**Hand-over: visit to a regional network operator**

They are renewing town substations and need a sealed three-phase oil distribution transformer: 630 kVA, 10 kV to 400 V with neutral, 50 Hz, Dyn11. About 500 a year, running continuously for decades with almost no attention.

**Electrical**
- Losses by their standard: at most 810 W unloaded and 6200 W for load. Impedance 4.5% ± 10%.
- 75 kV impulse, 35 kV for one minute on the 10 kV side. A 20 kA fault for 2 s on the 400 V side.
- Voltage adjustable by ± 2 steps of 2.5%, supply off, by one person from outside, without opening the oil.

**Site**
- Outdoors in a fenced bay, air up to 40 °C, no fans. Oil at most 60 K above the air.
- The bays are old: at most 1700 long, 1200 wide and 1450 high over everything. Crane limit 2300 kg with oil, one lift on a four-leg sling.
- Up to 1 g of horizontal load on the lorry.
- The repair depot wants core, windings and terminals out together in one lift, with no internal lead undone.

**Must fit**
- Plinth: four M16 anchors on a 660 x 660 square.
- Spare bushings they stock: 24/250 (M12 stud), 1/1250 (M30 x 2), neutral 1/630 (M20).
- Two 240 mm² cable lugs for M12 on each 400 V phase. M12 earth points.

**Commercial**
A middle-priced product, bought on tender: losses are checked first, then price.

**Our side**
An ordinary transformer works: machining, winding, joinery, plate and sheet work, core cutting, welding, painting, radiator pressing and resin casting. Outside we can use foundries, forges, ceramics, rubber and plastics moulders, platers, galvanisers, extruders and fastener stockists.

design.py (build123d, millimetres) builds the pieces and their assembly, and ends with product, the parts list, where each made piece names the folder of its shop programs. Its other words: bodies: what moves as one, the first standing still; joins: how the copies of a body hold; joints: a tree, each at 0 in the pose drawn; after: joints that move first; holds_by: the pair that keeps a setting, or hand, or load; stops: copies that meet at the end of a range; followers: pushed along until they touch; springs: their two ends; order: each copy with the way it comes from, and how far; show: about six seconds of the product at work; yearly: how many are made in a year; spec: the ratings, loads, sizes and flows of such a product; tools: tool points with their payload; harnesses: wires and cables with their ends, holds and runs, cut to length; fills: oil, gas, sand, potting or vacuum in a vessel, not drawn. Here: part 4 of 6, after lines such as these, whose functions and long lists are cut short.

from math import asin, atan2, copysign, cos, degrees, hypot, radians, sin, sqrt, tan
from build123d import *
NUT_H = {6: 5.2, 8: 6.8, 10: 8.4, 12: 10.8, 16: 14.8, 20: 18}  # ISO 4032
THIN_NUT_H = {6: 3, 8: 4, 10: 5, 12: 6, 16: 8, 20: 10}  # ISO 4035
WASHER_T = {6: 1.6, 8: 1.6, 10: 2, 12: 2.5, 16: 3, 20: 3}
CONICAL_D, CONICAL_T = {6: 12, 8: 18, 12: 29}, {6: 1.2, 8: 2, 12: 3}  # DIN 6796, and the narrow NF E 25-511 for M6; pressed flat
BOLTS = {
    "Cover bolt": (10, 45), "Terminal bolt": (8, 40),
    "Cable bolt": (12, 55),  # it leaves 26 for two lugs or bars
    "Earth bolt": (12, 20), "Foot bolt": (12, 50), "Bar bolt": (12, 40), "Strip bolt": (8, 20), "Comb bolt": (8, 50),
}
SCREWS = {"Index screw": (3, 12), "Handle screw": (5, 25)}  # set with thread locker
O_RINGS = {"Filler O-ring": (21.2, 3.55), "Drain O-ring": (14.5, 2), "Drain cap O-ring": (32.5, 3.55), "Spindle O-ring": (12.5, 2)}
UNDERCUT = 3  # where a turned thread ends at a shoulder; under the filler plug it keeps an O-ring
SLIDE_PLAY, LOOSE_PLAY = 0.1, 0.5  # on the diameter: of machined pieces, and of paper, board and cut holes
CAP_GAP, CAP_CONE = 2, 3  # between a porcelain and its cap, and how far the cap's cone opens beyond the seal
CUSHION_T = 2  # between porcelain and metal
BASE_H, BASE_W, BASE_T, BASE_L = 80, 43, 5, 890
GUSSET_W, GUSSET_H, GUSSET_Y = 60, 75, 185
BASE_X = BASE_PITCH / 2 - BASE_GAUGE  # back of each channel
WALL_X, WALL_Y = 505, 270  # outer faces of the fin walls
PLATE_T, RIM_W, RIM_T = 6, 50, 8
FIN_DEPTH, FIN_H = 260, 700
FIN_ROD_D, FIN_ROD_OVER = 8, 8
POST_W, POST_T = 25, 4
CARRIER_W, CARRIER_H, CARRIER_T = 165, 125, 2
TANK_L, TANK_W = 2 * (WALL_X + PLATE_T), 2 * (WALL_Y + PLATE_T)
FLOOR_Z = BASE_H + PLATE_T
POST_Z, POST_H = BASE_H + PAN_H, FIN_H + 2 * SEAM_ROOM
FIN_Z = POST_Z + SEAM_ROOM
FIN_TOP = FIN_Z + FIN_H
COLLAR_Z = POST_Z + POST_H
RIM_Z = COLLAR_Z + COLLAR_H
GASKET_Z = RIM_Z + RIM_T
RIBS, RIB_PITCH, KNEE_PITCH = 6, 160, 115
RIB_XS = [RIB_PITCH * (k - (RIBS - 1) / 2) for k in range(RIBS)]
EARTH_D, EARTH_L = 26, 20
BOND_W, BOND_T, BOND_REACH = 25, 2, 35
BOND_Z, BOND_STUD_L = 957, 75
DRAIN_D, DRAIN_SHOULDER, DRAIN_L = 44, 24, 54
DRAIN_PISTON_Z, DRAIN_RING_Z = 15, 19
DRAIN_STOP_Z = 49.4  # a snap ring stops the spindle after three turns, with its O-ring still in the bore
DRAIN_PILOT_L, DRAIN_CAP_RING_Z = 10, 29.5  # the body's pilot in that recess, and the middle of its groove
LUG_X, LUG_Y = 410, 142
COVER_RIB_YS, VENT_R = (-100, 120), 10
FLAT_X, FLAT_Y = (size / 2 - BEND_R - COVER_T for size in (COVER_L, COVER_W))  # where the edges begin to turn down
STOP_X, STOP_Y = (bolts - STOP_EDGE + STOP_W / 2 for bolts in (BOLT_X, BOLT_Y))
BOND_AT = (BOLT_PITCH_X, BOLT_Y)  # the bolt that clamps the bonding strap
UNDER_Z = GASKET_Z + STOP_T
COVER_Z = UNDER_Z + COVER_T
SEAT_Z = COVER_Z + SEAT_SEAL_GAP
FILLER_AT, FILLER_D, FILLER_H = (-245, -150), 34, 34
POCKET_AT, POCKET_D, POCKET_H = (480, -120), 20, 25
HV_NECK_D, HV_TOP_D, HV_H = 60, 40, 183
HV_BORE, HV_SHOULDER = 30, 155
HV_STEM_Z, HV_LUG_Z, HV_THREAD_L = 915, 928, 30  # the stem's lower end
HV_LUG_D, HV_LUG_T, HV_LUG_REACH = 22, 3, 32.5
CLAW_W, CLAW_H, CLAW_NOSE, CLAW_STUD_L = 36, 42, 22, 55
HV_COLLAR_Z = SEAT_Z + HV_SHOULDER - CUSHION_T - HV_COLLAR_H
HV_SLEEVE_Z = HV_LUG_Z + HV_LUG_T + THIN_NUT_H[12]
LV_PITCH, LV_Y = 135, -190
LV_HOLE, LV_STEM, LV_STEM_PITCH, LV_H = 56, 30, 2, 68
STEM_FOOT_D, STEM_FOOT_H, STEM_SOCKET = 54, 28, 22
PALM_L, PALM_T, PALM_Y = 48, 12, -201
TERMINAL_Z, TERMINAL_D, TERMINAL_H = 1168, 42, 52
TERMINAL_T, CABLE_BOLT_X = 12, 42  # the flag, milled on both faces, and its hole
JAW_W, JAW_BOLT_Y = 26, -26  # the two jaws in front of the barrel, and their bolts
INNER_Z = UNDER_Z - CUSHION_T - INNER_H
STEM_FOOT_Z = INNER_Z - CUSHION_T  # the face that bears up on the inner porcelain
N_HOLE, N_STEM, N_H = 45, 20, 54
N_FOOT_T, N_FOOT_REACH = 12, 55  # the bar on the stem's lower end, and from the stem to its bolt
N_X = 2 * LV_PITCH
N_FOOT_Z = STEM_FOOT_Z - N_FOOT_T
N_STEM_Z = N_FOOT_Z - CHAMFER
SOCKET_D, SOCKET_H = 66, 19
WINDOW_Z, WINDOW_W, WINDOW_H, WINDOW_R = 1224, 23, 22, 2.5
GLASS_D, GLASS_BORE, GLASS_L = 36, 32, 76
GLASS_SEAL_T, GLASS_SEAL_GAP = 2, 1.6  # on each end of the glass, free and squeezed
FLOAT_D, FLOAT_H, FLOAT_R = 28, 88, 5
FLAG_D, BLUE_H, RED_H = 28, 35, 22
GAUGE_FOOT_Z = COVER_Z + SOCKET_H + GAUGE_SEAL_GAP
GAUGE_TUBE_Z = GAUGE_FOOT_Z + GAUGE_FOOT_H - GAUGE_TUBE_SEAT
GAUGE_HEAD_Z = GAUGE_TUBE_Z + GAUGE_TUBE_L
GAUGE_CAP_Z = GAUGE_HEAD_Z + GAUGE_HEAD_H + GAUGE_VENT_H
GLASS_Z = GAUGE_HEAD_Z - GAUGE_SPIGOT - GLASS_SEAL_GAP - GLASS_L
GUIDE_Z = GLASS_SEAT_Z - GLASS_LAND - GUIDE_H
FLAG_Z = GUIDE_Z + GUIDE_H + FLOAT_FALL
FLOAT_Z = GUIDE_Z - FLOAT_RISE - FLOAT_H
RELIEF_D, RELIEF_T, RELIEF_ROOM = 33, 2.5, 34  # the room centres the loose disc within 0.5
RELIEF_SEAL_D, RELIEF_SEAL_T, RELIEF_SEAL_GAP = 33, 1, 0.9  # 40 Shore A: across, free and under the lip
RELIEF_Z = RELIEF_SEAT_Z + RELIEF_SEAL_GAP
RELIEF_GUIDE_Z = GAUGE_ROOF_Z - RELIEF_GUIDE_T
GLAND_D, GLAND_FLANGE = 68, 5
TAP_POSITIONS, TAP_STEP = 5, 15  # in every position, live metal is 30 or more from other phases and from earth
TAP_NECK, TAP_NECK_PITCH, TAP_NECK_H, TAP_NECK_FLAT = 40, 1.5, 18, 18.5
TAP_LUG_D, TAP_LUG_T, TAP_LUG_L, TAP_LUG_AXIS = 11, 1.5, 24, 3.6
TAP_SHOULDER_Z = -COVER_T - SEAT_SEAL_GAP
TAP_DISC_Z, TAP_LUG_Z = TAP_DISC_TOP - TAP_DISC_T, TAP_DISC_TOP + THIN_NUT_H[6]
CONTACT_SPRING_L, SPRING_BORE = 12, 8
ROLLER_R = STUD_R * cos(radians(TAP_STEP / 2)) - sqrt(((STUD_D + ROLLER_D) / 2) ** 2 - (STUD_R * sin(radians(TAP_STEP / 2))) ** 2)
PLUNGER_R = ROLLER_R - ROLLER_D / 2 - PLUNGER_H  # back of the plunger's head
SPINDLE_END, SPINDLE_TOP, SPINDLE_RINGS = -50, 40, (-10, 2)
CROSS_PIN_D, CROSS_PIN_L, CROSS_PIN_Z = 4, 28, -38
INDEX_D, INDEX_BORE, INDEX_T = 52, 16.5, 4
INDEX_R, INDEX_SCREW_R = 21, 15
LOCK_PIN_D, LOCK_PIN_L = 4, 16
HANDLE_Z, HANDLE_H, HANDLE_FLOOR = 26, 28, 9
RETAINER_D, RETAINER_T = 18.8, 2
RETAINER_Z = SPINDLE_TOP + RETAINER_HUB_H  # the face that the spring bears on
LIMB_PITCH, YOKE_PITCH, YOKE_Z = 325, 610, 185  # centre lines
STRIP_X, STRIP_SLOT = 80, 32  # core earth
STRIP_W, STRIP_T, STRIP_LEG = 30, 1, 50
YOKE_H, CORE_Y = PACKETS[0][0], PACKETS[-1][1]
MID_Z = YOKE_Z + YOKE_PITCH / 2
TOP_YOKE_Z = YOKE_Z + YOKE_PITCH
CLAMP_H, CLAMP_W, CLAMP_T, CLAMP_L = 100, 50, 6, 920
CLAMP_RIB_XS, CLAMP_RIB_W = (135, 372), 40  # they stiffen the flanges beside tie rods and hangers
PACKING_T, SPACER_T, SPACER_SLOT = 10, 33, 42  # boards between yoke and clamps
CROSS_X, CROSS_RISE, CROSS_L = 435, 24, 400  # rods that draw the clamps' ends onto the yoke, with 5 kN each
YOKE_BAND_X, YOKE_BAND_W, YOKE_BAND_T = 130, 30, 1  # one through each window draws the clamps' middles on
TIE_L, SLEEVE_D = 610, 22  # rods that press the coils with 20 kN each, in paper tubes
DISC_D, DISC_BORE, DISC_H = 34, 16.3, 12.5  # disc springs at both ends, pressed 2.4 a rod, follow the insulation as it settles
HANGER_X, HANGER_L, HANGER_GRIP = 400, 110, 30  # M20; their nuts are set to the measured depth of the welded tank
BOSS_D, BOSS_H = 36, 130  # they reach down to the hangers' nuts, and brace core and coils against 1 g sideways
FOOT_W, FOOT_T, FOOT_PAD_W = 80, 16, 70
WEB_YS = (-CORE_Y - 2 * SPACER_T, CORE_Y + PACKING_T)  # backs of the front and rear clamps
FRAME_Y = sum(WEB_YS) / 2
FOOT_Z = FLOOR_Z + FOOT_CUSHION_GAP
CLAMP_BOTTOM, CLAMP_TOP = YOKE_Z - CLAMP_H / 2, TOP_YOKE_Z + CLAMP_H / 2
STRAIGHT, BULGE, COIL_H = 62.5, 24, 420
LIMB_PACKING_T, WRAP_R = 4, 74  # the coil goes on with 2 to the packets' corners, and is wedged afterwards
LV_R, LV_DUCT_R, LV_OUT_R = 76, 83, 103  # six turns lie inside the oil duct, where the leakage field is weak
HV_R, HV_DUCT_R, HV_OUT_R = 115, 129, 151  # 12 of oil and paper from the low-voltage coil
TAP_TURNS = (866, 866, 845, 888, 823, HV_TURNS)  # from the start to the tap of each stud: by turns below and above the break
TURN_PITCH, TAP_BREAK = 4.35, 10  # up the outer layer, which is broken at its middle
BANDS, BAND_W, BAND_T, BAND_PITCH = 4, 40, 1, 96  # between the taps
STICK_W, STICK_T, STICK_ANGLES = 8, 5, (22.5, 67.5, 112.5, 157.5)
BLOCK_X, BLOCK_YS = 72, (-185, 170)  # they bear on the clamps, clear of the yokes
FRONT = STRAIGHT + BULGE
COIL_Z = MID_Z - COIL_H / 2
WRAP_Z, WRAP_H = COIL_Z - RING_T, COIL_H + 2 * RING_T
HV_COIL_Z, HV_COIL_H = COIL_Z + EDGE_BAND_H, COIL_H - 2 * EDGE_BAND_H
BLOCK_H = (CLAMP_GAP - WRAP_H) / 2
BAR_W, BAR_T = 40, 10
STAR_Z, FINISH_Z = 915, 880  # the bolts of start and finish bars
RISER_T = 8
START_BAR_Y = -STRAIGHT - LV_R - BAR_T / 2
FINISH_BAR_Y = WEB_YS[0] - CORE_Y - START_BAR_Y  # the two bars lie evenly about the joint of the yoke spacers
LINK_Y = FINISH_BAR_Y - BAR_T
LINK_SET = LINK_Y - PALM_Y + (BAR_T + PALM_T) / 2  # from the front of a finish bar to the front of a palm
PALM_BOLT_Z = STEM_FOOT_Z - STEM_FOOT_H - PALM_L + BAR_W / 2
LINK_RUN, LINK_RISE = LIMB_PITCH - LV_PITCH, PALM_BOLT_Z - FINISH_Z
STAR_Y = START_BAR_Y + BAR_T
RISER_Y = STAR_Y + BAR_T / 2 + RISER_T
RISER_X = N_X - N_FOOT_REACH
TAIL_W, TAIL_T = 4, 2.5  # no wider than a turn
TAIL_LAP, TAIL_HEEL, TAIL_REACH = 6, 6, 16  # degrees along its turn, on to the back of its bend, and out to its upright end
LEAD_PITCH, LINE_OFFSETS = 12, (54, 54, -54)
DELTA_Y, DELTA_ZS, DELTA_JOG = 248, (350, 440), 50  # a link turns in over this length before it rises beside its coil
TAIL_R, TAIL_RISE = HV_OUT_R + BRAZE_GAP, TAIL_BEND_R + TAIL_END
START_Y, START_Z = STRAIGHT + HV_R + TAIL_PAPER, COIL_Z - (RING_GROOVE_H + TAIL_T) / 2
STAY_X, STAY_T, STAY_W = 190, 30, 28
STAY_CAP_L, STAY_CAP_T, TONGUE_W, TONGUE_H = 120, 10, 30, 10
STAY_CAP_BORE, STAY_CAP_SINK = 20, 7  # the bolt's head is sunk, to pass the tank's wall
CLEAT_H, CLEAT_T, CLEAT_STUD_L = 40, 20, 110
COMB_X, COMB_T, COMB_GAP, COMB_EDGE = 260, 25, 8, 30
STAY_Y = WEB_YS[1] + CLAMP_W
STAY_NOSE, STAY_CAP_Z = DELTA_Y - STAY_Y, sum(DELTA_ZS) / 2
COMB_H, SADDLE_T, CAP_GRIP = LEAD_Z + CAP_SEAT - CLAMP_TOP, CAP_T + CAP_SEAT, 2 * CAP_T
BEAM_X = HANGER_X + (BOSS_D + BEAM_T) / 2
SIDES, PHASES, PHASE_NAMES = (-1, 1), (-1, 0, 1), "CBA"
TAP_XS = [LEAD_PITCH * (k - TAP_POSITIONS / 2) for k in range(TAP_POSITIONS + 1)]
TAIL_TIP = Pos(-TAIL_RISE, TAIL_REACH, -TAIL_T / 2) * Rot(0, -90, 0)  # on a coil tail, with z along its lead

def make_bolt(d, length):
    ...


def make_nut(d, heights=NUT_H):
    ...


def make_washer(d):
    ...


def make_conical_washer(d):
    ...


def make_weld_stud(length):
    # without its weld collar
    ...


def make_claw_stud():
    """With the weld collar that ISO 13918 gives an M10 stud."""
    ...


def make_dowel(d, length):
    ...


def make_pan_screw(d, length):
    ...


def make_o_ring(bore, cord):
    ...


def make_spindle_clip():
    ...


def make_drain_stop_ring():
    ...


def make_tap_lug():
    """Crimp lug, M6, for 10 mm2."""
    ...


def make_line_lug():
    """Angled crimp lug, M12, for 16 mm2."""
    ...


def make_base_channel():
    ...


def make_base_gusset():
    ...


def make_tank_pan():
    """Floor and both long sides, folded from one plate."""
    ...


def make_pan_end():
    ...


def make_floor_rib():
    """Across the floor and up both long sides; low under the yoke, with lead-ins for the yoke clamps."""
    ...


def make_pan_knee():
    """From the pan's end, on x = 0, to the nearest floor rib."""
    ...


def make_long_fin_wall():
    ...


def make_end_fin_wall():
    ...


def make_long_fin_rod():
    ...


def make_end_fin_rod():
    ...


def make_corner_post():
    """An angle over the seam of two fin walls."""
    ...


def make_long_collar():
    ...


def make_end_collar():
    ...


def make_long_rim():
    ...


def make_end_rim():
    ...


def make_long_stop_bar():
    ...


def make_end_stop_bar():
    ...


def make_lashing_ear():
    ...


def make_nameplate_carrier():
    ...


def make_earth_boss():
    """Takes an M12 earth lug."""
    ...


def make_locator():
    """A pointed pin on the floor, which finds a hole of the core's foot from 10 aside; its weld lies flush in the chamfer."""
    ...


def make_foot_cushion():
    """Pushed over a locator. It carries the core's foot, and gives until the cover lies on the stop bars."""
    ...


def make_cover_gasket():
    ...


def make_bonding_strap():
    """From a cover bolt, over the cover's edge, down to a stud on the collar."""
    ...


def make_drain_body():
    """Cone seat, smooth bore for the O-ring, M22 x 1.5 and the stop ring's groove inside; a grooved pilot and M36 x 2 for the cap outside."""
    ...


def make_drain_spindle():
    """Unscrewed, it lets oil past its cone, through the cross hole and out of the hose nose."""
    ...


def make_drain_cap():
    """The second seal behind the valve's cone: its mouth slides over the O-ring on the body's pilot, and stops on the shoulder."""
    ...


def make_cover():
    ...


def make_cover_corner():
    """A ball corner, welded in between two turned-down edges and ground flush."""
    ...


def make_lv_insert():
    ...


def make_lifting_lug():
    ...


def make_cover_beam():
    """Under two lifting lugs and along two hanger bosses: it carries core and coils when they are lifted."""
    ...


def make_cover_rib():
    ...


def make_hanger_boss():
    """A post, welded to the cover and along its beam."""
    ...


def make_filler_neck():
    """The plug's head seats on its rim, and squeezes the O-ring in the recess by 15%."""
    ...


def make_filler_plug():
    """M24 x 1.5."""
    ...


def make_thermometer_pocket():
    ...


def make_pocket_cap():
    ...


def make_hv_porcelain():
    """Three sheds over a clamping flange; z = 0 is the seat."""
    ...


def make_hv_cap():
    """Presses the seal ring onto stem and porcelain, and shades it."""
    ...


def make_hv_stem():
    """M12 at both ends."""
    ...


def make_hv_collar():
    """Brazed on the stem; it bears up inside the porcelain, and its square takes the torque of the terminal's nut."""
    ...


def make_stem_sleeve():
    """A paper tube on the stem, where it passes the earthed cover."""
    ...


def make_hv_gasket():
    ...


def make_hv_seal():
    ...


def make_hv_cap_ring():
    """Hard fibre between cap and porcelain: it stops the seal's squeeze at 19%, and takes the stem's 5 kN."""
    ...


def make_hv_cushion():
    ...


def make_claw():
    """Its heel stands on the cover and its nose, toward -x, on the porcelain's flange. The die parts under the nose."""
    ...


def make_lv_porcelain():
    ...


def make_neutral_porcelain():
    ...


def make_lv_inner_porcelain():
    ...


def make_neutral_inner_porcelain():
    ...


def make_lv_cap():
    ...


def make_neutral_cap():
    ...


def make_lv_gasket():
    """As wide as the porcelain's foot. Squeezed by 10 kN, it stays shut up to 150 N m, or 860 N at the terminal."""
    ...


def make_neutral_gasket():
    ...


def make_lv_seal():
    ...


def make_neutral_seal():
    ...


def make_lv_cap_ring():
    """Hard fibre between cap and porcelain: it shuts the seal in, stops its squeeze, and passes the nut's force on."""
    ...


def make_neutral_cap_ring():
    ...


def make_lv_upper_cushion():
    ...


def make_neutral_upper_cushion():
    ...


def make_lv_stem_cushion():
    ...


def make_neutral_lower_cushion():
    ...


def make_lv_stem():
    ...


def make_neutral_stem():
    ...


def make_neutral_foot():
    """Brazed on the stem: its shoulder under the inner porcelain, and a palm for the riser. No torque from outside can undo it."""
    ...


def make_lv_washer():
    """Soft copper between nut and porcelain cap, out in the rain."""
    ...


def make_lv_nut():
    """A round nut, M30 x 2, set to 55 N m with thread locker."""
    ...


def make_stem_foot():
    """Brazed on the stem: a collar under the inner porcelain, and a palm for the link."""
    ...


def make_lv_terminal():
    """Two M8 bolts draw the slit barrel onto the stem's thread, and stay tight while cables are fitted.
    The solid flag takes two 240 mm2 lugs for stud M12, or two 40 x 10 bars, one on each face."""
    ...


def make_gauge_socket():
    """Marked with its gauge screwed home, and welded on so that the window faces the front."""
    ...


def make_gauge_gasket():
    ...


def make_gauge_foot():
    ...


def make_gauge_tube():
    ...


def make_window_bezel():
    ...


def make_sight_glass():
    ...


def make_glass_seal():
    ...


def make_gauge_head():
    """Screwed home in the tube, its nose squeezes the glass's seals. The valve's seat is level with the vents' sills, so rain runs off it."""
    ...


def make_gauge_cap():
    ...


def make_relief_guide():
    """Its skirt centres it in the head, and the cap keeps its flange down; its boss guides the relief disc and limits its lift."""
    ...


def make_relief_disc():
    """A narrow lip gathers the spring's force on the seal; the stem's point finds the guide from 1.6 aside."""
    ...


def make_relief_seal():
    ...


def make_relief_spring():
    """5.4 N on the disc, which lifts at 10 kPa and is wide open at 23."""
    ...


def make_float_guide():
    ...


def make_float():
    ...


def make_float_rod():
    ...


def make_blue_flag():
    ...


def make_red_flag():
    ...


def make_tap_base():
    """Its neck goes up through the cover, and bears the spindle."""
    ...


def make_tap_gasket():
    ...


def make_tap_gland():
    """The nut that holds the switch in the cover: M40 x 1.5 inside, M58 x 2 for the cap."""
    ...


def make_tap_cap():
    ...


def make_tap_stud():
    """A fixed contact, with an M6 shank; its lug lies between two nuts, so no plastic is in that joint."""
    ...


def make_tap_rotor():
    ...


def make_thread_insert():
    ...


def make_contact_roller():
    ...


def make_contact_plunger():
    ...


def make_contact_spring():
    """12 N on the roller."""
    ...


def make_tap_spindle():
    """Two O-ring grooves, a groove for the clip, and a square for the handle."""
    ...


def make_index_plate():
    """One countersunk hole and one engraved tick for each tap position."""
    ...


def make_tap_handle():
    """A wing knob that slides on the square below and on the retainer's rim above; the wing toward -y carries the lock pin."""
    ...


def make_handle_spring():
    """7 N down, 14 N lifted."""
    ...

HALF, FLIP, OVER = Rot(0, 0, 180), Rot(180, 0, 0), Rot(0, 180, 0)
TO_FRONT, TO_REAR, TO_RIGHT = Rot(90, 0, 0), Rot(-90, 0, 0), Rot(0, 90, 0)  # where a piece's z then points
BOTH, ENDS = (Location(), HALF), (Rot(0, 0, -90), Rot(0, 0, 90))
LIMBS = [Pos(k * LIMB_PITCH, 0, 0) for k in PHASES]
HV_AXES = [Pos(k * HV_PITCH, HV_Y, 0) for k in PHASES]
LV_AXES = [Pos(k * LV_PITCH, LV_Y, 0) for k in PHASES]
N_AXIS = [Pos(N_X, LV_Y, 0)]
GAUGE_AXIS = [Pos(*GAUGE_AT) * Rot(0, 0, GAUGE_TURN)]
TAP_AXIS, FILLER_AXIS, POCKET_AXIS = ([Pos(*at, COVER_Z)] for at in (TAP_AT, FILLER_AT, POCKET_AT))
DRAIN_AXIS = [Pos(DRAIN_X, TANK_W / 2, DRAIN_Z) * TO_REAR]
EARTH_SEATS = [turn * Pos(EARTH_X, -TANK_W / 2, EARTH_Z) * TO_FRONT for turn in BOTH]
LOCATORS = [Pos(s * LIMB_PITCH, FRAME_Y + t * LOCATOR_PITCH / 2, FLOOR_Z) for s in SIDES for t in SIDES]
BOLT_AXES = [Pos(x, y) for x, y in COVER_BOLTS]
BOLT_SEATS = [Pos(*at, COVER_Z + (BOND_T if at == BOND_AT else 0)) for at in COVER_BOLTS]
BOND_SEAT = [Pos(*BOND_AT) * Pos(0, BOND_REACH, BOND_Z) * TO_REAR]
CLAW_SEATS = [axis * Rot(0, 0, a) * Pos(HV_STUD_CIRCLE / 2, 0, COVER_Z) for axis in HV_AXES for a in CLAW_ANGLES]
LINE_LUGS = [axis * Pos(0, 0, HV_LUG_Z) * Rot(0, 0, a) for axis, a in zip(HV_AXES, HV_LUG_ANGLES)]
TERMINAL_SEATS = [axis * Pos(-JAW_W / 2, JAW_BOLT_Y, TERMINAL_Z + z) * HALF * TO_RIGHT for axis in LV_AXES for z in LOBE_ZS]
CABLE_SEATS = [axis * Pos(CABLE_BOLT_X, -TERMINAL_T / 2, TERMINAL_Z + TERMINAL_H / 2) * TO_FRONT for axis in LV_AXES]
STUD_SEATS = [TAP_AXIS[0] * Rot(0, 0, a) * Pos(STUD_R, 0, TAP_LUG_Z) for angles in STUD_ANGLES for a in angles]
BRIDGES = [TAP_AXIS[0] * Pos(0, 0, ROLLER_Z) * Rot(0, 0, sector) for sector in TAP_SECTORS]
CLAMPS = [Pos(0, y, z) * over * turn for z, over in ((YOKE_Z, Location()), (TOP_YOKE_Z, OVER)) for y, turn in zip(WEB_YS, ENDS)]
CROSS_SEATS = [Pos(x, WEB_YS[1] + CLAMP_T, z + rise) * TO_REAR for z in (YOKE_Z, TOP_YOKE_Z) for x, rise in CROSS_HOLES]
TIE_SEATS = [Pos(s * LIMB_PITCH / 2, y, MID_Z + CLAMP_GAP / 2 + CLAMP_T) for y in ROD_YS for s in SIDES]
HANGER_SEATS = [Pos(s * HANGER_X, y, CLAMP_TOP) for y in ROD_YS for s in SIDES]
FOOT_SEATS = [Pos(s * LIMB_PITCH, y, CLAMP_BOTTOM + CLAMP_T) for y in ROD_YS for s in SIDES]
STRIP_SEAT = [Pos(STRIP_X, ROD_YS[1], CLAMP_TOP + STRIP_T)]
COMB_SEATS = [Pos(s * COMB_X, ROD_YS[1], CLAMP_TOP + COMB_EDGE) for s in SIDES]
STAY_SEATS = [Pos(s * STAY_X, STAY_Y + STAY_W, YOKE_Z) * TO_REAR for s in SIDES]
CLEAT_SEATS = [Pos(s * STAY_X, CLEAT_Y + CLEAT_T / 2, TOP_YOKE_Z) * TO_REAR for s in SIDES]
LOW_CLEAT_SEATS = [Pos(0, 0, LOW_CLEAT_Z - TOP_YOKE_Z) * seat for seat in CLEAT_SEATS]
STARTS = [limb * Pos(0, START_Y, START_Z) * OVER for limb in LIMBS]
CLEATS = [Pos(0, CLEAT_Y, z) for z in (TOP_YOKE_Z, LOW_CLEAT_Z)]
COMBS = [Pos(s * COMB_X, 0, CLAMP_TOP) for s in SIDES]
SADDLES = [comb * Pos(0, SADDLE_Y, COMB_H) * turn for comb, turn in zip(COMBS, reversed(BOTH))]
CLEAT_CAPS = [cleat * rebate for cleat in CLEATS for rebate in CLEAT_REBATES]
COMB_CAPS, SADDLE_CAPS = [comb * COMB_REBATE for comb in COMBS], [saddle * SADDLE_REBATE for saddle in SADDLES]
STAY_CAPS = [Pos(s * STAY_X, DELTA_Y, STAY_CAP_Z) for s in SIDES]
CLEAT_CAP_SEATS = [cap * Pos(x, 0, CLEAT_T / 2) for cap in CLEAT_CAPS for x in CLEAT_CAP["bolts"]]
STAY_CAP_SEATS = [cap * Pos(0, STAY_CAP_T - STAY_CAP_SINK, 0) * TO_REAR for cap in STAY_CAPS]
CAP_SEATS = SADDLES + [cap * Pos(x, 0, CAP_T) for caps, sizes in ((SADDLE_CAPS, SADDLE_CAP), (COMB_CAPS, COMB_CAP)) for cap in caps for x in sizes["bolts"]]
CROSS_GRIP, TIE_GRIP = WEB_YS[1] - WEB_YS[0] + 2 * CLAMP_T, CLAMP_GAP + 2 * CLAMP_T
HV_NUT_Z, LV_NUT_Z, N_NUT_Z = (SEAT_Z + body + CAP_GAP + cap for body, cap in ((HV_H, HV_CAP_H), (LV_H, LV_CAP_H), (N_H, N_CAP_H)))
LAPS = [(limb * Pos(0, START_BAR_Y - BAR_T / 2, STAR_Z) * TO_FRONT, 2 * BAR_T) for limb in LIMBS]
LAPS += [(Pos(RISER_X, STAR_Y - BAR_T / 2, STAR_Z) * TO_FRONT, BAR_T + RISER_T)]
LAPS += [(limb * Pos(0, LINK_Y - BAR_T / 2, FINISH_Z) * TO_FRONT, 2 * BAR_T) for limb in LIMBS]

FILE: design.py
LAPS += [(Pos(k * LV_PITCH, LINK_Y - LINK_SET - BAR_T / 2, PALM_BOLT_Z) * TO_FRONT, BAR_T + PALM_T) for k in PHASES]
LAPS += [(Pos(RISER_X, LV_Y, N_FOOT_Z - RISER_T) * FLIP, RISER_T + N_FOOT_T)]


def along(axes, *heights):
    """Places at these heights on each axis."""
    return [axis * Pos(0, 0, z) for z in heights for axis in axes]


def under(axes, depth):
    """Places that face the other way, behind a grip of this depth."""
    return [axis * Pos(0, 0, -depth) * FLIP for axis in axes]


def sticks(r, front=FRONT):
    return [Pos(0, y, COIL_Z) * Rot(0, 0, a + turn) * Pos(r + STICK_T / 2, 0, 0) for y, turn in ((STRAIGHT, 0), (-front, 180)) for a in STICK_ANGLES]


def tail(coil, x, tap=TAP_POSITIONS):
    """A tail at the height of a tap, with its tip x from the limb's centre. The last tap is the line end."""
    z = HV_COIL_Z + TAIL_W / 2 + (TAP_TURNS[tap] - min(TAP_TURNS)) * TURN_PITCH + tap % 2 * TAP_BREAK
    angle = degrees(asin((TAIL_HEEL - TAIL_T / 2 - x) / (TAIL_R + TAIL_REACH)))
    return LIMBS[coil] * Pos(0, STRAIGHT, z) * Rot(0, 0, angle) * Pos(TAIL_HEEL, TAIL_R, 0) * TO_RIGHT


TAILS = [[tail(c, LINE_OFFSETS[c]), *[tail(c, x, k) for k, x in enumerate(TAP_XS)]] for c in range(3)]
LINE_JOINTS = [line * TAIL_TIP for line, *_ in TAILS]
TAP_JOINTS = [tap * TAIL_TIP for _, *taps in TAILS for tap in taps]
START_JOINTS = [limb * Pos(0, DELTA_Y, START_Z + TAIL_RISE) * Rot(0, 0, 90) for limb in LIMBS]
CROSS_ENDS = CROSS_SEATS + under(CROSS_SEATS, CROSS_GRIP)
TIE_ENDS = TIE_SEATS + under(TIE_SEATS, TIE_GRIP)
HANGER_ENDS = HANGER_SEATS + under(HANGER_SEATS, CLAMP_T)
BOSS_SEATS = under(HANGER_SEATS, CLAMP_TOP - UNDER_Z)
GAP_STICKS = sticks(LV_OUT_R) + [Pos(s * (LV_OUT_R + STICK_T / 2), -BULGE / 2, COIL_Z) for s in SIDES]
ROD_ZS = (FIN_Z - FIN_ROD_D / 2, FIN_TOP + FIN_ROD_D / 2)

PLACES = {
    # Tank
    "Base channel": [turn * Pos(BASE_X, 0, BASE_H / 2) for turn in BOTH],
    "Base gusset": [turn * Pos(BASE_X, s * GUSSET_Y, BASE_H) for turn in BOTH for s in SIDES],
    "Tank pan": [Pos(0, 0, BASE_H)],
    "Pan end": [turn * Pos(WALL_X, 0, FLOOR_Z) for turn in BOTH],
    "Floor rib": [Pos(x, 0, FLOOR_Z) for x in RIB_XS],
    "Pan knee": [turn * Pos(WALL_X, k * KNEE_PITCH, FLOOR_Z) for turn in BOTH for k in (-1, 0, 1)],
    "Long fin wall": [turn * Pos(0, WALL_Y, FIN_Z) for turn in BOTH],
    "End fin wall": [turn * Pos(0, WALL_X, FIN_Z) for turn in ENDS],
    "Long fin rod": [turn * Pos(0, WALL_Y + FIN_DEPTH - FIN_ROD_D / 2, z) for turn in BOTH for z in ROD_ZS],
    "End fin rod": [turn * Pos(0, WALL_X + FIN_DEPTH - FIN_ROD_D / 2, z) for turn in ENDS for z in ROD_ZS],
    "Corner post": [turn * Pos(s * (WALL_X + POST_T), WALL_Y + POST_T, POST_Z) * Rot(0, 0, 225 - 45 * s) for turn in BOTH for s in SIDES],
    "Long collar": [turn * Pos(0, WALL_Y + PLATE_T / 2, COLLAR_Z) for turn in BOTH],
    "End collar": [turn * Pos(0, WALL_X + PLATE_T / 2, COLLAR_Z) for turn in ENDS],
    "Long rim": [turn * Pos(0, WALL_Y + RIM_W / 2, RIM_Z) for turn in BOTH],
    "End rim": [turn * Pos(0, WALL_X + RIM_W / 2, RIM_Z) for turn in ENDS],
    "Long stop bar": [turn * Pos(0, STOP_Y, GASKET_Z) for turn in BOTH],
    "End stop bar": [turn * Pos(0, STOP_X, GASKET_Z) for turn in ENDS],
    "Lashing ear": [turn * Pos(s * (WALL_X + PLATE_T / 2), TANK_W / 2, COLLAR_Z) for turn in BOTH for s in SIDES],
    "Nameplate carrier": [Pos(0, -WALL_Y - FIN_DEPTH, FIN_TOP - FIN_ROD_D - CARRIER_H / 2)],
    "Earth boss": EARTH_SEATS,
    "Earth washer": along(EARTH_SEATS[1:], EARTH_L, EARTH_L + WASHER_T[12]),
    "Earth bolt": along(EARTH_SEATS[1:], EARTH_L + 2 * WASHER_T[12]),
    "Locator": LOCATORS,
    "Foot cushion": LOCATORS,
    "Drain body": DRAIN_AXIS,
    "Drain spindle": DRAIN_AXIS,
    "Drain O-ring": along(DRAIN_AXIS, DRAIN_RING_Z),
    "Drain stop ring": along(DRAIN_AXIS, DRAIN_STOP_Z),
    "Drain cap O-ring": along(DRAIN_AXIS, DRAIN_CAP_RING_Z),
    "Drain cap": along(DRAIN_AXIS, DRAIN_SHOULDER),
    # Cover
    "Cover gasket": [Pos(0, 0, GASKET_Z)],
    "Cover": [Pos(0, 0, COVER_Z)],
    "Cover corner": [turn * Pos(s * FLAT_X, FLAT_Y, COVER_Z) * Rot(0, 0, 45 - 45 * s) for turn in BOTH for s in SIDES],
    "LV insert": [Pos(LV_PITCH / 2, LV_Y, UNDER_Z)],
    "Lifting lug": [Pos(s * LUG_X, t * LUG_Y, COVER_Z) for s in SIDES for t in SIDES],
    "Cover beam": [turn * Pos(0, BEAM_X, UNDER_Z) for turn in ENDS],
    "Cover rib": [Pos(0, y, UNDER_Z) for y in COVER_RIB_YS],
    "Hanger boss": BOSS_SEATS,
    "Cover washer": BOLT_SEATS + along(BOLT_AXES, RIM_Z - WASHER_T[10]),
    "Cover bolt": along(BOLT_SEATS, WASHER_T[10]),
    "Cover nut": under(BOLT_AXES, WASHER_T[10] - RIM_Z),
    "Bonding stud": [Pos(BOND_AT[0], TANK_W / 2 + BOND_STUD_L, BOND_Z) * TO_REAR],
    "Bonding strap": [Pos(*BOND_AT) * Pos(0, BOND_REACH, COVER_Z + BOND_T) * HALF],
    "Bonding washer": BOND_SEAT + under(BOND_SEAT, BOND_T),
    "Bonding nut": along(BOND_SEAT, WASHER_T[10]) + under(BOND_SEAT, BOND_T + WASHER_T[10]),
    "Filler neck": FILLER_AXIS,
    "Filler O-ring": along(FILLER_AXIS, FILLER_H - UNDERCUT / 2),
    "Filler plug": along(FILLER_AXIS, FILLER_H),
    "Thermometer pocket": POCKET_AXIS,
    "Pocket cap": along(POCKET_AXIS, POCKET_H),
    # High-voltage bushings
    "HV gasket": along(HV_AXES, COVER_Z),
    "HV porcelain": along(HV_AXES, SEAT_Z),
    "Claw stud": along(CLAW_SEATS, CLAW_STUD_L),
    "Red claw": CLAW_SEATS[:3],
    "Green claw": CLAW_SEATS[3:6],
    "Yellow claw": CLAW_SEATS[6:],
    "Claw washer": along(CLAW_SEATS, CLAW_H),
    "Claw nut": along(CLAW_SEATS, CLAW_H + WASHER_T[10]),
    "HV stem": along(HV_AXES, HV_STEM_Z),
    "HV collar": along(HV_AXES, HV_COLLAR_Z),
    "Stem sleeve": along(HV_AXES, HV_SLEEVE_Z),
    "HV cushion": along(HV_AXES, SEAT_Z + HV_SHOULDER - CUSHION_T),
    "HV seal": along(HV_AXES, SEAT_Z + HV_H),
    "HV cap ring": along(HV_AXES, SEAT_Z + HV_H),
    "HV cap": along(HV_AXES, SEAT_Z + HV_H + CAP_GAP),
    "HV washer": along(HV_AXES, HV_NUT_Z, HV_NUT_Z + WASHER_T[12] + 2 * THIN_NUT_H[12]),
    "HV stem nut": along(HV_AXES, HV_NUT_Z + WASHER_T[12], HV_NUT_Z + WASHER_T[12] + THIN_NUT_H[12], HV_LUG_Z + HV_LUG_T, HV_LUG_Z - CONICAL_T[12] - THIN_NUT_H[12]),
    "HV terminal nut": along(HV_AXES, HV_NUT_Z + 2 * (WASHER_T[12] + THIN_NUT_H[12])),
    "Line lug": LINE_LUGS,
    "Lug washer": along(HV_AXES, HV_LUG_Z - CONICAL_T[12]),
    # Low-voltage bushings
    "LV gasket": along(LV_AXES, COVER_Z),
    "LV porcelain": along(LV_AXES, SEAT_Z),
    "LV upper cushion": along(LV_AXES, UNDER_Z - CUSHION_T),
    "LV inner porcelain": along(LV_AXES, INNER_Z),
    "LV stem cushion": along(LV_AXES, STEM_FOOT_Z),
    "Stem foot": along(LV_AXES, STEM_FOOT_Z),
    "LV stem": along(LV_AXES, STEM_FOOT_Z - STEM_SOCKET),
    "LV seal": along(LV_AXES, SEAT_Z + LV_H),
    "LV cap ring": along(LV_AXES, SEAT_Z + LV_H),
    "LV cap": along(LV_AXES, SEAT_Z + LV_H + CAP_GAP),
    "LV washer": along(LV_AXES, LV_NUT_Z),
    "LV nut": along(LV_AXES, LV_NUT_Z + CUSHION_T),
    "LV terminal": along(LV_AXES, TERMINAL_Z),
    "Terminal washer": TERMINAL_SEATS + under(TERMINAL_SEATS, JAW_W),
    "Terminal bolt": along(TERMINAL_SEATS, CONICAL_T[8]),
    "Terminal nut": under(TERMINAL_SEATS, JAW_W + CONICAL_T[8]),
    "Cable washer": CABLE_SEATS + under(CABLE_SEATS, TERMINAL_T),
    "Cable bolt": along(CABLE_SEATS, CONICAL_T[12]),
    "Cable nut": under(CABLE_SEATS, TERMINAL_T + CONICAL_T[12]),
    "Neutral gasket": along(N_AXIS, COVER_Z),
    "Neutral porcelain": along(N_AXIS, SEAT_Z),
    "Neutral upper cushion": along(N_AXIS, UNDER_Z - CUSHION_T),
    "Neutral inner porcelain": along(N_AXIS, INNER_Z),
    "Neutral lower cushion": along(N_AXIS, STEM_FOOT_Z),
    "Neutral foot": [Pos(N_X - N_FOOT_REACH / 2, LV_Y, N_FOOT_Z)],
    "Neutral stem": along(N_AXIS, N_STEM_Z),
    "Neutral seal": along(N_AXIS, SEAT_Z + N_H),
    "Neutral cap ring": along(N_AXIS, SEAT_Z + N_H),
    "Neutral cap": along(N_AXIS, SEAT_Z + N_H + CAP_GAP),
    "Neutral washer": along(N_AXIS, N_NUT_Z, N_NUT_Z + WASHER_T[20] + 2 * THIN_NUT_H[20]),
    "Neutral nut": along(N_AXIS, *[N_NUT_Z + w * WASHER_T[20] + n * THIN_NUT_H[20] for w, n in ((1, 0), (1, 1), (2, 2))]),
    # Oil gauge
    "Gauge socket": along(GAUGE_AXIS, COVER_Z),
    "Gauge gasket": along(GAUGE_AXIS, COVER_Z + SOCKET_H),
    "Gauge foot": along(GAUGE_AXIS, GAUGE_FOOT_Z),
    "Gauge tube": along(GAUGE_AXIS, GAUGE_TUBE_Z),
    "Gauge head": along(GAUGE_AXIS, GAUGE_HEAD_Z),
    "Gauge cap": along(GAUGE_AXIS, GAUGE_CAP_Z),
    "Window bezel": along(GAUGE_AXIS, WINDOW_Z),
    "Sight glass": along(GAUGE_AXIS, GLASS_Z),
    "Glass seal": along(GAUGE_AXIS, GLASS_Z - GLASS_SEAL_T, GLASS_Z + GLASS_L),
    "Float guide": along(GAUGE_AXIS, GUIDE_Z),
    "Float": along(GAUGE_AXIS, FLOAT_Z),
    "Float rod": along(GAUGE_AXIS, FLOAT_Z + FLOAT_H / 2),
    "Blue flag": along(GAUGE_AXIS, FLAG_Z),
    "Red flag": along(GAUGE_AXIS, FLAG_Z + BLUE_H),
    "Relief seal": along(GAUGE_AXIS, RELIEF_Z - RELIEF_SEAL_T),
    "Relief disc": along(GAUGE_AXIS, RELIEF_Z),
    "Relief guide": along(GAUGE_AXIS, RELIEF_GUIDE_Z),
    "Relief spring": along(GAUGE_AXIS, RELIEF_Z + RELIEF_T),
    # Tap switch
    "Tap base": TAP_AXIS,
    "Tap gasket": along(TAP_AXIS, TAP_SHOULDER_Z),
    "Tap gland": TAP_AXIS,
    "Tap cap": along(TAP_AXIS, GLAND_FLANGE),
    "Tap stud": along(STUD_SEATS, TAP_DISC_Z - TAP_LUG_Z),
    "Tap stud nut": along(STUD_SEATS, -THIN_NUT_H[6]),
    "Tap lug": STUD_SEATS,
    "Tap washer": along(STUD_SEATS, TAP_LUG_T),
    "Tap nut": along(STUD_SEATS, TAP_LUG_T + CONICAL_T[6]),
    "Tap rotor": TAP_AXIS,
    "Tap spindle": TAP_AXIS,
    "Cross pin": [TAP_AXIS[0] * Pos(0, -CROSS_PIN_L / 2, CROSS_PIN_Z) * TO_REAR],
    "Spindle O-ring": along(TAP_AXIS, *SPINDLE_RINGS),
    "Contact spring": [bridge * TO_RIGHT * Pos(0, 0, PLUNGER_R - CONTACT_SPRING_L) for bridge in BRIDGES],
    "Contact plunger": [bridge * TO_RIGHT * Pos(0, 0, PLUNGER_R) for bridge in BRIDGES],
    "Contact roller": [bridge * Pos(ROLLER_R, 0, 0) for bridge in BRIDGES],
    "Index plate": along(TAP_AXIS, TAP_NECK_H),
    "Thread insert": [TAP_AXIS[0] * Pos(s * INDEX_SCREW_R, 0, TAP_NECK_H) for s in SIDES],
    "Index screw": [TAP_AXIS[0] * Pos(s * INDEX_SCREW_R, 0, TAP_NECK_H + INDEX_T) for s in SIDES],
    "Spindle clip": [TAP_AXIS[0] * Pos(0, 0, TAP_NECK_H + INDEX_T) * Rot(0, 0, -90)],
    "Tap handle": along(TAP_AXIS, HANDLE_Z),
    "Lock pin": [TAP_AXIS[0] * Pos(0, -INDEX_R, TAP_NECK_H + LOOSE_PLAY)],
    "Handle spring": along(TAP_AXIS, HANDLE_Z + HANDLE_FLOOR),
    "Handle retainer": along(TAP_AXIS, SPINDLE_TOP),
    "Handle screw": along(TAP_AXIS, RETAINER_Z + RETAINER_T),
    # Core and frame
    "Yoke": [Pos(0, 0, YOKE_Z), Pos(0, 0, TOP_YOKE_Z) * FLIP],
    "Outer limb": [turn * Pos(LIMB_PITCH, 0, MID_Z) for turn in BOTH],
    "Centre limb": [Pos(0, 0, MID_Z)],
    "Yoke packing": [Pos(0, CORE_Y, z) for z in (YOKE_Z, TOP_YOKE_Z)],
    "Yoke spacer": [Pos(0, -CORE_Y - SPACER_T, z) * turn for z in (YOKE_Z, TOP_YOKE_Z) for turn in BOTH],
    "Yoke clamp": CLAMPS,
    "Clamp rib": [clamp * Pos(0, s * x, 0) for clamp in CLAMPS for x in CLAMP_RIB_XS for s in SIDES],
    "Yoke band": [Pos(s * YOKE_BAND_X, 0, z) for z in (YOKE_Z, TOP_YOKE_Z) for s in SIDES],
    "Cross rod": along(CROSS_SEATS, (CROSS_L - CROSS_GRIP) / 2),
    "Cross sleeve": under(CROSS_SEATS, CLAMP_T + PACKING_T),
    "Cross washer": CROSS_ENDS,
    "Cross nut": along(CROSS_ENDS, WASHER_T[12]),
    "Cross lock nut": along(CROSS_ENDS, WASHER_T[12] + NUT_H[12]),
    "Tie rod": along(TIE_SEATS, (TIE_L - TIE_GRIP) / 2),
    "Rod sleeve": along(TIE_SEATS, CLAMP_T - TIE_GRIP),
    "Tie washer": TIE_ENDS,
    "Tie spring": along(TIE_ENDS, WASHER_T[16]),
    "Tie nut": along(TIE_ENDS, WASHER_T[16] + DISC_H),
    "Tie lock nut": along(TIE_ENDS, WASHER_T[16] + DISC_H + NUT_H[16]),
    "Hanger rod": along(HANGER_SEATS, UNDER_Z - CLAMP_TOP - BOSS_H + HANGER_GRIP),
    "Hanger washer": HANGER_ENDS,
    "Hanger nut": along(HANGER_ENDS, WASHER_T[20]),
    "Hanger lock nut": along(BOSS_SEATS, BOSS_H) + under(HANGER_SEATS, CLAMP_T + WASHER_T[20] + NUT_H[20]),
    "Core foot": [Pos(s * LIMB_PITCH, FRAME_Y, FOOT_Z) for s in SIDES],
    "Foot pad": [Pos(s * LIMB_PITCH, 0, FOOT_Z + FOOT_T) for s in SIDES],
    "Foot spacer": under(FOOT_SEATS, CLAMP_T),
    "Foot washer": FOOT_SEATS,
    "Foot bolt": along(FOOT_SEATS, CONICAL_T[12]),
    "Earth strip": [Pos(STRIP_X, CORE_Y, CLAMP_TOP + STRIP_T)],
    "Strip washer": STRIP_SEAT,
    "Strip bolt": along(STRIP_SEAT, WASHER_T[8]),
    "Strip nut": under(STRIP_SEAT, STRIP_T + CLAMP_T),
    "Strip lock nut": under(STRIP_SEAT, STRIP_T + CLAMP_T + NUT_H[8]),
    # Coils and insulation
    "Coil block": [limb * Pos(s * BLOCK_X, y, z) for z in (WRAP_Z - BLOCK_H, WRAP_Z + WRAP_H) for limb in LIMBS for y in BLOCK_YS for s in SIDES],
    "End ring": along(LIMBS, WRAP_Z) + [at * OVER for at in along(LIMBS, WRAP_Z + WRAP_H)],
    "Limb wrap": along(LIMBS, WRAP_Z),
    "Limb packing": [limb * turn * Pos((YOKE_H + LIMB_PACKING_T) / 2, 0, WRAP_Z) for limb in LIMBS for turn in BOTH],
    "Limb stay": [limb * turn * Pos(0, CORE_Y, WRAP_Z) for limb in LIMBS for turn in BOTH],
    "LV coil": along(LIMBS, COIL_Z),
    "Main barrier": along(LIMBS, COIL_Z),
    "HV coil": along(LIMBS, HV_COIL_Z),
    "Edge band": [limb * Pos(0, 0, z) for limb in LIMBS for z in (COIL_Z, HV_COIL_Z + HV_COIL_H)],
    "Coil band": [limb * Pos(0, 0, MID_Z + (k - (BANDS - 1) / 2) * BAND_PITCH - BAND_W / 2) for limb in LIMBS for k in range(BANDS)],
    "Duct stick": [limb * at for row in (sticks(LV_DUCT_R, STRAIGHT + BULGE / 2), sticks(HV_DUCT_R), GAP_STICKS) for limb in LIMBS for at in row],
    "Phase barrier": [Pos(k * LIMB_PITCH / 2, -BULGE / 2, WRAP_Z) for k in (-3, -1, 1, 3)],
    # Bars and leads
    "Start bar": [limb * Pos(0, START_BAR_Y, COIL_Z + BAR_W / 2) for limb in LIMBS],
    "Finish bar": [limb * Pos(0, FINISH_BAR_Y, COIL_Z + BAR_W / 2) for limb in LIMBS],
    "Star bar": [Pos(-LIMB_PITCH, STAR_Y, STAR_Z) * TO_RIGHT],
    "Phase link": [Pos(s * LIMB_PITCH, LINK_Y, FINISH_Z) * Rot(0, -degrees(atan2(LINK_RISE, -s * LINK_RUN)), 0) for s in SIDES],
    "Middle link": [Pos(0, LINK_Y, FINISH_Z)],
    "Neutral riser": [Pos(RISER_X, RISER_Y, N_FOOT_Z) * HALF],
    "Bar washer": [seat for seat, _ in LAPS] + [under([seat], grip)[0] for seat, grip in LAPS],
    "Bar bolt": along([seat for seat, _ in LAPS], CONICAL_T[12]),
    "Bar nut": [under([seat], grip + CONICAL_T[12])[0] for seat, grip in LAPS],
    "Coil tail": [at for tails in TAILS for at in tails],
    "Start tail": STARTS,
    "Tail sleeve": STARTS,
    "Tap wrap": TAP_JOINTS,
    "Line wrap": LINE_JOINTS,
    "Start wrap": START_JOINTS,
    "Lead stay": [Pos(s * STAY_X, STAY_Y, MID_Z) for s in SIDES],
    "Lead cleat": CLEATS,
    "Insulating bolt": LOW_CLEAT_SEATS,
    "Insulating nut": under(LOW_CLEAT_SEATS, CLEAT_T + STAY_W),
    "Stay stud": [Pos(s * STAY_X, WEB_YS[1] + CLAMP_T + CLEAT_STUD_L - CLEAT_T, YOKE_Z) * TO_REAR for s in SIDES],
    "Cleat stud": [Pos(s * STAY_X, WEB_YS[1] + CLAMP_T + CLEAT_STUD_L, TOP_YOKE_Z) * TO_REAR for s in SIDES],
    "Cleat washer": STAY_SEATS + CLEAT_SEATS,
    "Cleat nut": along(STAY_SEATS + CLEAT_SEATS, WASHER_T[10]),
    "Cleat lock nut": along(STAY_SEATS + CLEAT_SEATS, WASHER_T[10] + NUT_H[10]),
    "Lead comb": COMBS,
    "Comb washer": COMB_SEATS,
    "Comb bolt": along(COMB_SEATS, WASHER_T[8]),
    "Comb nut": under(COMB_SEATS, COMB_EDGE + CLAMP_T),
    "Comb lock nut": under(COMB_SEATS, COMB_EDGE + CLAMP_T + NUT_H[8]),
    "Lead saddle": SADDLES,
    "Cleat cap": CLEAT_CAPS,
    "Stay cap": STAY_CAPS,
    "Saddle cap": SADDLE_CAPS,
    "Comb cap": COMB_CAPS,
    "Cleat cap bolt": CLEAT_CAP_SEATS,
    "Cleat cap nut": under(CLEAT_CAP_SEATS, CLEAT_T),
    "Stay cap bolt": STAY_CAP_SEATS,
    "Stay cap nut": under(STAY_CAP_SEATS, STAY_NOSE + STAY_CAP_T - STAY_CAP_SINK),
    "Cap bolt": CAP_SEATS,
    "Cap nut": under(CAP_SEATS, CAP_GRIP),
}


def placed(name, piece):
    return [place * piece for place in PLACES[name]]


if __name__ == "__main__":
    assembly = Compound(children=[
        *placed("Base channel", make_base_channel()),  # Base channel
        *placed("Base gusset", make_base_gusset()),  # Base gusset
        *placed("Tank pan", make_tank_pan()),  # Tank pan
        *placed("Pan end", make_pan_end()),  # Pan end
        *placed("Floor rib", make_floor_rib()),  # Floor rib
        *placed("Pan knee", make_pan_knee()),  # Pan knee
        *placed("Long fin wall", make_long_fin_wall()),  # Long fin wall
        *placed("End fin wall", make_end_fin_wall()),  # End fin wall
        *placed("Long fin rod", make_long_fin_rod()),  # Long fin rod

        *placed("End fin rod", make_end_fin_rod()),  # End fin rod
        *placed("Corner post", make_corner_post()),  # Corner post
        *placed("Long collar", make_long_collar()),  # Long collar
        *placed("End collar", make_end_collar()),  # End collar
        *placed("Long rim", make_long_rim()),  # Long rim
        *placed("End rim", make_end_rim()),  # End rim
        *placed("Long stop bar", make_long_stop_bar()),  # Long stop bar
        *placed("End stop bar", make_end_stop_bar()),  # End stop bar
        *placed("Lashing ear", make_lashing_ear()),  # Lashing ear
        *placed("Nameplate carrier", make_nameplate_carrier()),  # Nameplate carrier
        *placed("Earth boss", make_earth_boss()),  # Earth boss
        *placed("Earth washer", make_washer(12)),  # Earth washer
        *placed("Earth bolt", make_bolt(*BOLTS["Earth bolt"])),  # Earth bolt
        *placed("Locator", make_locator()),  # Locator
        *placed("Foot cushion", make_foot_cushion()),  # Foot cushion
        *placed("Drain body", make_drain_body()),  # Drain body
        *placed("Drain spindle", make_drain_spindle()),  # Drain spindle
        *placed("Drain O-ring", make_o_ring(*O_RINGS["Drain O-ring"])),  # Drain O-ring
        *placed("Drain stop ring", make_drain_stop_ring()),  # Drain stop ring
        *placed("Drain cap O-ring", make_o_ring(*O_RINGS["Drain cap O-ring"])),  # Drain cap O-ring
        *placed("Drain cap", make_drain_cap()),  # Drain cap
        *placed("Cover gasket", make_cover_gasket()),  # Cover gasket
        *placed("Cover", make_cover()),  # Cover
        *placed("Cover corner", make_cover_corner()),  # Cover corner
        *placed("LV insert", make_lv_insert()),  # LV insert
        *placed("Lifting lug", make_lifting_lug()),  # Lifting lug
        *placed("Cover beam", make_cover_beam()),  # Cover beam
        *placed("Cover rib", make_cover_rib()),  # Cover rib
        *placed("Hanger boss", make_hanger_boss()),  # Hanger boss
        *placed("Cover washer", make_washer(10)),  # Cover washer
        *placed("Cover bolt", make_bolt(*BOLTS["Cover bolt"])),  # Cover bolt
        *placed("Cover nut", make_nut(10)),  # Cover nut
        *placed("Bonding stud", make_weld_stud(BOND_STUD_L)),  # Bonding stud
        *placed("Bonding strap", make_bonding_strap()),  # Bonding strap
        *placed("Bonding washer", make_washer(10)),  # Bonding washer
        *placed("Bonding nut", make_nut(10)),  # Bonding nut
        *placed("Filler neck", make_filler_neck()),  # Filler neck
        *placed("Filler O-ring", make_o_ring(*O_RINGS["Filler O-ring"])),  # Filler O-ring
        *placed("Filler plug", make_filler_plug()),  # Filler plug
        *placed("Thermometer pocket", make_thermometer_pocket()),  # Thermometer pocket
        *placed("Pocket cap", make_pocket_cap()),  # Pocket cap
        *placed("HV gasket", make_hv_gasket()),  # HV gasket
        *placed("HV porcelain", make_hv_porcelain()),  # HV porcelain
        *placed("Claw stud", make_claw_stud()),  # Claw stud
        *placed("Red claw", make_claw()),  # Red claw
        *placed("Green claw", make_claw()),  # Green claw
        *placed("Yellow claw", make_claw()),  # Yellow claw
        *placed("Claw washer", make_washer(10)),  # Claw washer
        *placed("Claw nut", make_nut(10)),  # Claw nut
        *placed("HV stem", make_hv_stem()),  # HV stem
        *placed("HV collar", make_hv_collar()),  # HV collar
        *placed("Stem sleeve", make_stem_sleeve()),  # Stem sleeve
        *placed("HV cushion", make_hv_cushion()),  # HV cushion
        *placed("HV seal", make_hv_seal()),  # HV seal
        *placed("HV cap ring", make_hv_cap_ring()),  # HV cap ring
        *placed("HV cap", make_hv_cap()),  # HV cap
        *placed("HV washer", make_washer(12)),  # HV washer
        *placed("HV stem nut", make_nut(12, THIN_NUT_H)),  # HV stem nut
        *placed("HV terminal nut", make_nut(12)),  # HV terminal nut
        *placed("Line lug", make_line_lug()),  # Line lug
        *placed("Lug washer", make_conical_washer(12)),  # Lug washer
        *placed("LV gasket", make_lv_gasket()),  # LV gasket
        *placed("LV porcelain", make_lv_porcelain()),  # LV porcelain
        *placed("LV upper cushion", make_lv_upper_cushion()),  # LV upper cushion
        *placed("LV inner porcelain", make_lv_inner_porcelain()),  # LV inner porcelain
        *placed("LV stem cushion", make_lv_stem_cushion()),  # LV stem cushion
        *placed("Stem foot", make_stem_foot()),  # Stem foot
        *placed("LV stem", make_lv_stem()),  # LV stem
        *placed("LV seal", make_lv_seal()),  # LV seal
        *placed("LV cap ring", make_lv_cap_ring()),  # LV cap ring
        *placed("LV cap", make_lv_cap()),  # LV cap
        *placed("LV washer", make_lv_washer()),  # LV washer
        *placed("LV nut", make_lv_nut()),  # LV nut
        *placed("LV terminal", make_lv_terminal()),  # LV terminal
        *placed("Terminal washer", make_conical_washer(8)),  # Terminal washer
        *placed("Terminal bolt", make_bolt(*BOLTS["Terminal bolt"])),  # Terminal bolt
        *placed("Terminal nut", make_nut(8)),  # Terminal nut
        *placed("Cable washer", make_conical_washer(12)),  # Cable washer
        *placed("Cable bolt", make_bolt(*BOLTS["Cable bolt"])),  # Cable bolt
        *placed("Cable nut", make_nut(12)),  # Cable nut
        *placed("Neutral gasket", make_neutral_gasket()),  # Neutral gasket
        *placed("Neutral porcelain", make_neutral_porcelain()),  # Neutral porcelain
        *placed("Neutral upper cushion", make_neutral_upper_cushion()),  # Neutral upper cushion
        *placed("Neutral inner porcelain", make_neutral_inner_porcelain()),  # Neutral inner porcelain
        *placed("Neutral lower cushion", make_neutral_lower_cushion()),  # Neutral lower cushion
        *placed("Neutral foot", make_neutral_foot()),  # Neutral foot
        *placed("Neutral stem", make_neutral_stem()),  # Neutral stem
        *placed("Neutral seal", make_neutral_seal()),  # Neutral seal
        *placed("Neutral cap ring", make_neutral_cap_ring()),  # Neutral cap ring
        *placed("Neutral cap", make_neutral_cap()),  # Neutral cap
        *placed("Neutral washer", make_washer(20)),  # Neutral washer
        *placed("Neutral nut", make_nut(20, THIN_NUT_H)),  # Neutral nut
        *placed("Gauge socket", make_gauge_socket()),  # Gauge socket
        *placed("Gauge gasket", make_gauge_gasket()),  # Gauge gasket
        *placed("Gauge foot", make_gauge_foot()),  # Gauge foot
        *placed("Gauge tube", make_gauge_tube()),  # Gauge tube
        *placed("Gauge head", make_gauge_head()),  # Gauge head
        *placed("Gauge cap", make_gauge_cap()),  # Gauge cap
        *placed("Window bezel", make_window_bezel()),  # Window bezel
        *placed("Sight glass", make_sight_glass()),  # Sight glass
        *placed("Glass seal", make_glass_seal()),  # Glass seal
        *placed("Float guide", make_float_guide()),  # Float guide
        *placed("Float", make_float()),  # Float
        *placed("Float rod", make_float_rod()),  # Float rod
        *placed("Blue flag", make_blue_flag()),  # Blue flag
        *placed("Red flag", make_red_flag()),  # Red flag
        *placed("Relief seal", make_relief_seal()),  # Relief seal
        *placed("Relief disc", make_relief_disc()),  # Relief disc
        *placed("Relief guide", make_relief_guide()),  # Relief guide
        *placed("Relief spring", make_relief_spring()),  # Relief spring
        *placed("Tap base", make_tap_base()),  # Tap base
        *placed("Tap gasket", make_tap_gasket()),  # Tap gasket
        *placed("Tap gland", make_tap_gland()),  # Tap gland
        *placed("Tap cap", make_tap_cap()),  # Tap cap
        *placed("Tap stud", make_tap_stud()),  # Tap stud
        *placed("Tap stud nut", make_nut(6, THIN_NUT_H)),  # Tap stud nut
        *placed("Tap lug", make_tap_lug()),  # Tap lug
        *placed("Tap washer", make_conical_washer(6)),  # Tap washer
        *placed("Tap nut", make_nut(6)),  # Tap nut
        *placed("Tap rotor", make_tap_rotor()),  # Tap rotor
        *placed("Tap spindle", make_tap_spindle()),  # Tap spindle
        *placed("Cross pin", make_dowel(CROSS_PIN_D, CROSS_PIN_L)),  # Cross pin
        *placed("Spindle O-ring", make_o_ring(*O_RINGS["Spindle O-ring"])),  # Spindle O-ring
        *placed("Contact spring", make_contact_spring()),  # Contact spring
        *placed("Contact plunger", make_contact_plunger()),  # Contact plunger
        *placed("Contact roller", make_contact_roller()),  # Contact roller
        *placed("Index plate", make_index_plate()),  # Index plate
        *placed("Thread insert", make_thread_insert()),  # Thread insert
        *placed("Index screw", make_pan_screw(*SCREWS["Index screw"])),  # Index screw
        *placed("Spindle clip", make_spindle_clip()),  # Spindle clip
        *placed("Tap handle", make_tap_handle()),  # Tap handle
        *placed("Lock pin", make_dowel(LOCK_PIN_D, LOCK_PIN_L)),  # Lock pin
        *placed("Handle spring", make_handle_spring()),  # Handle spring
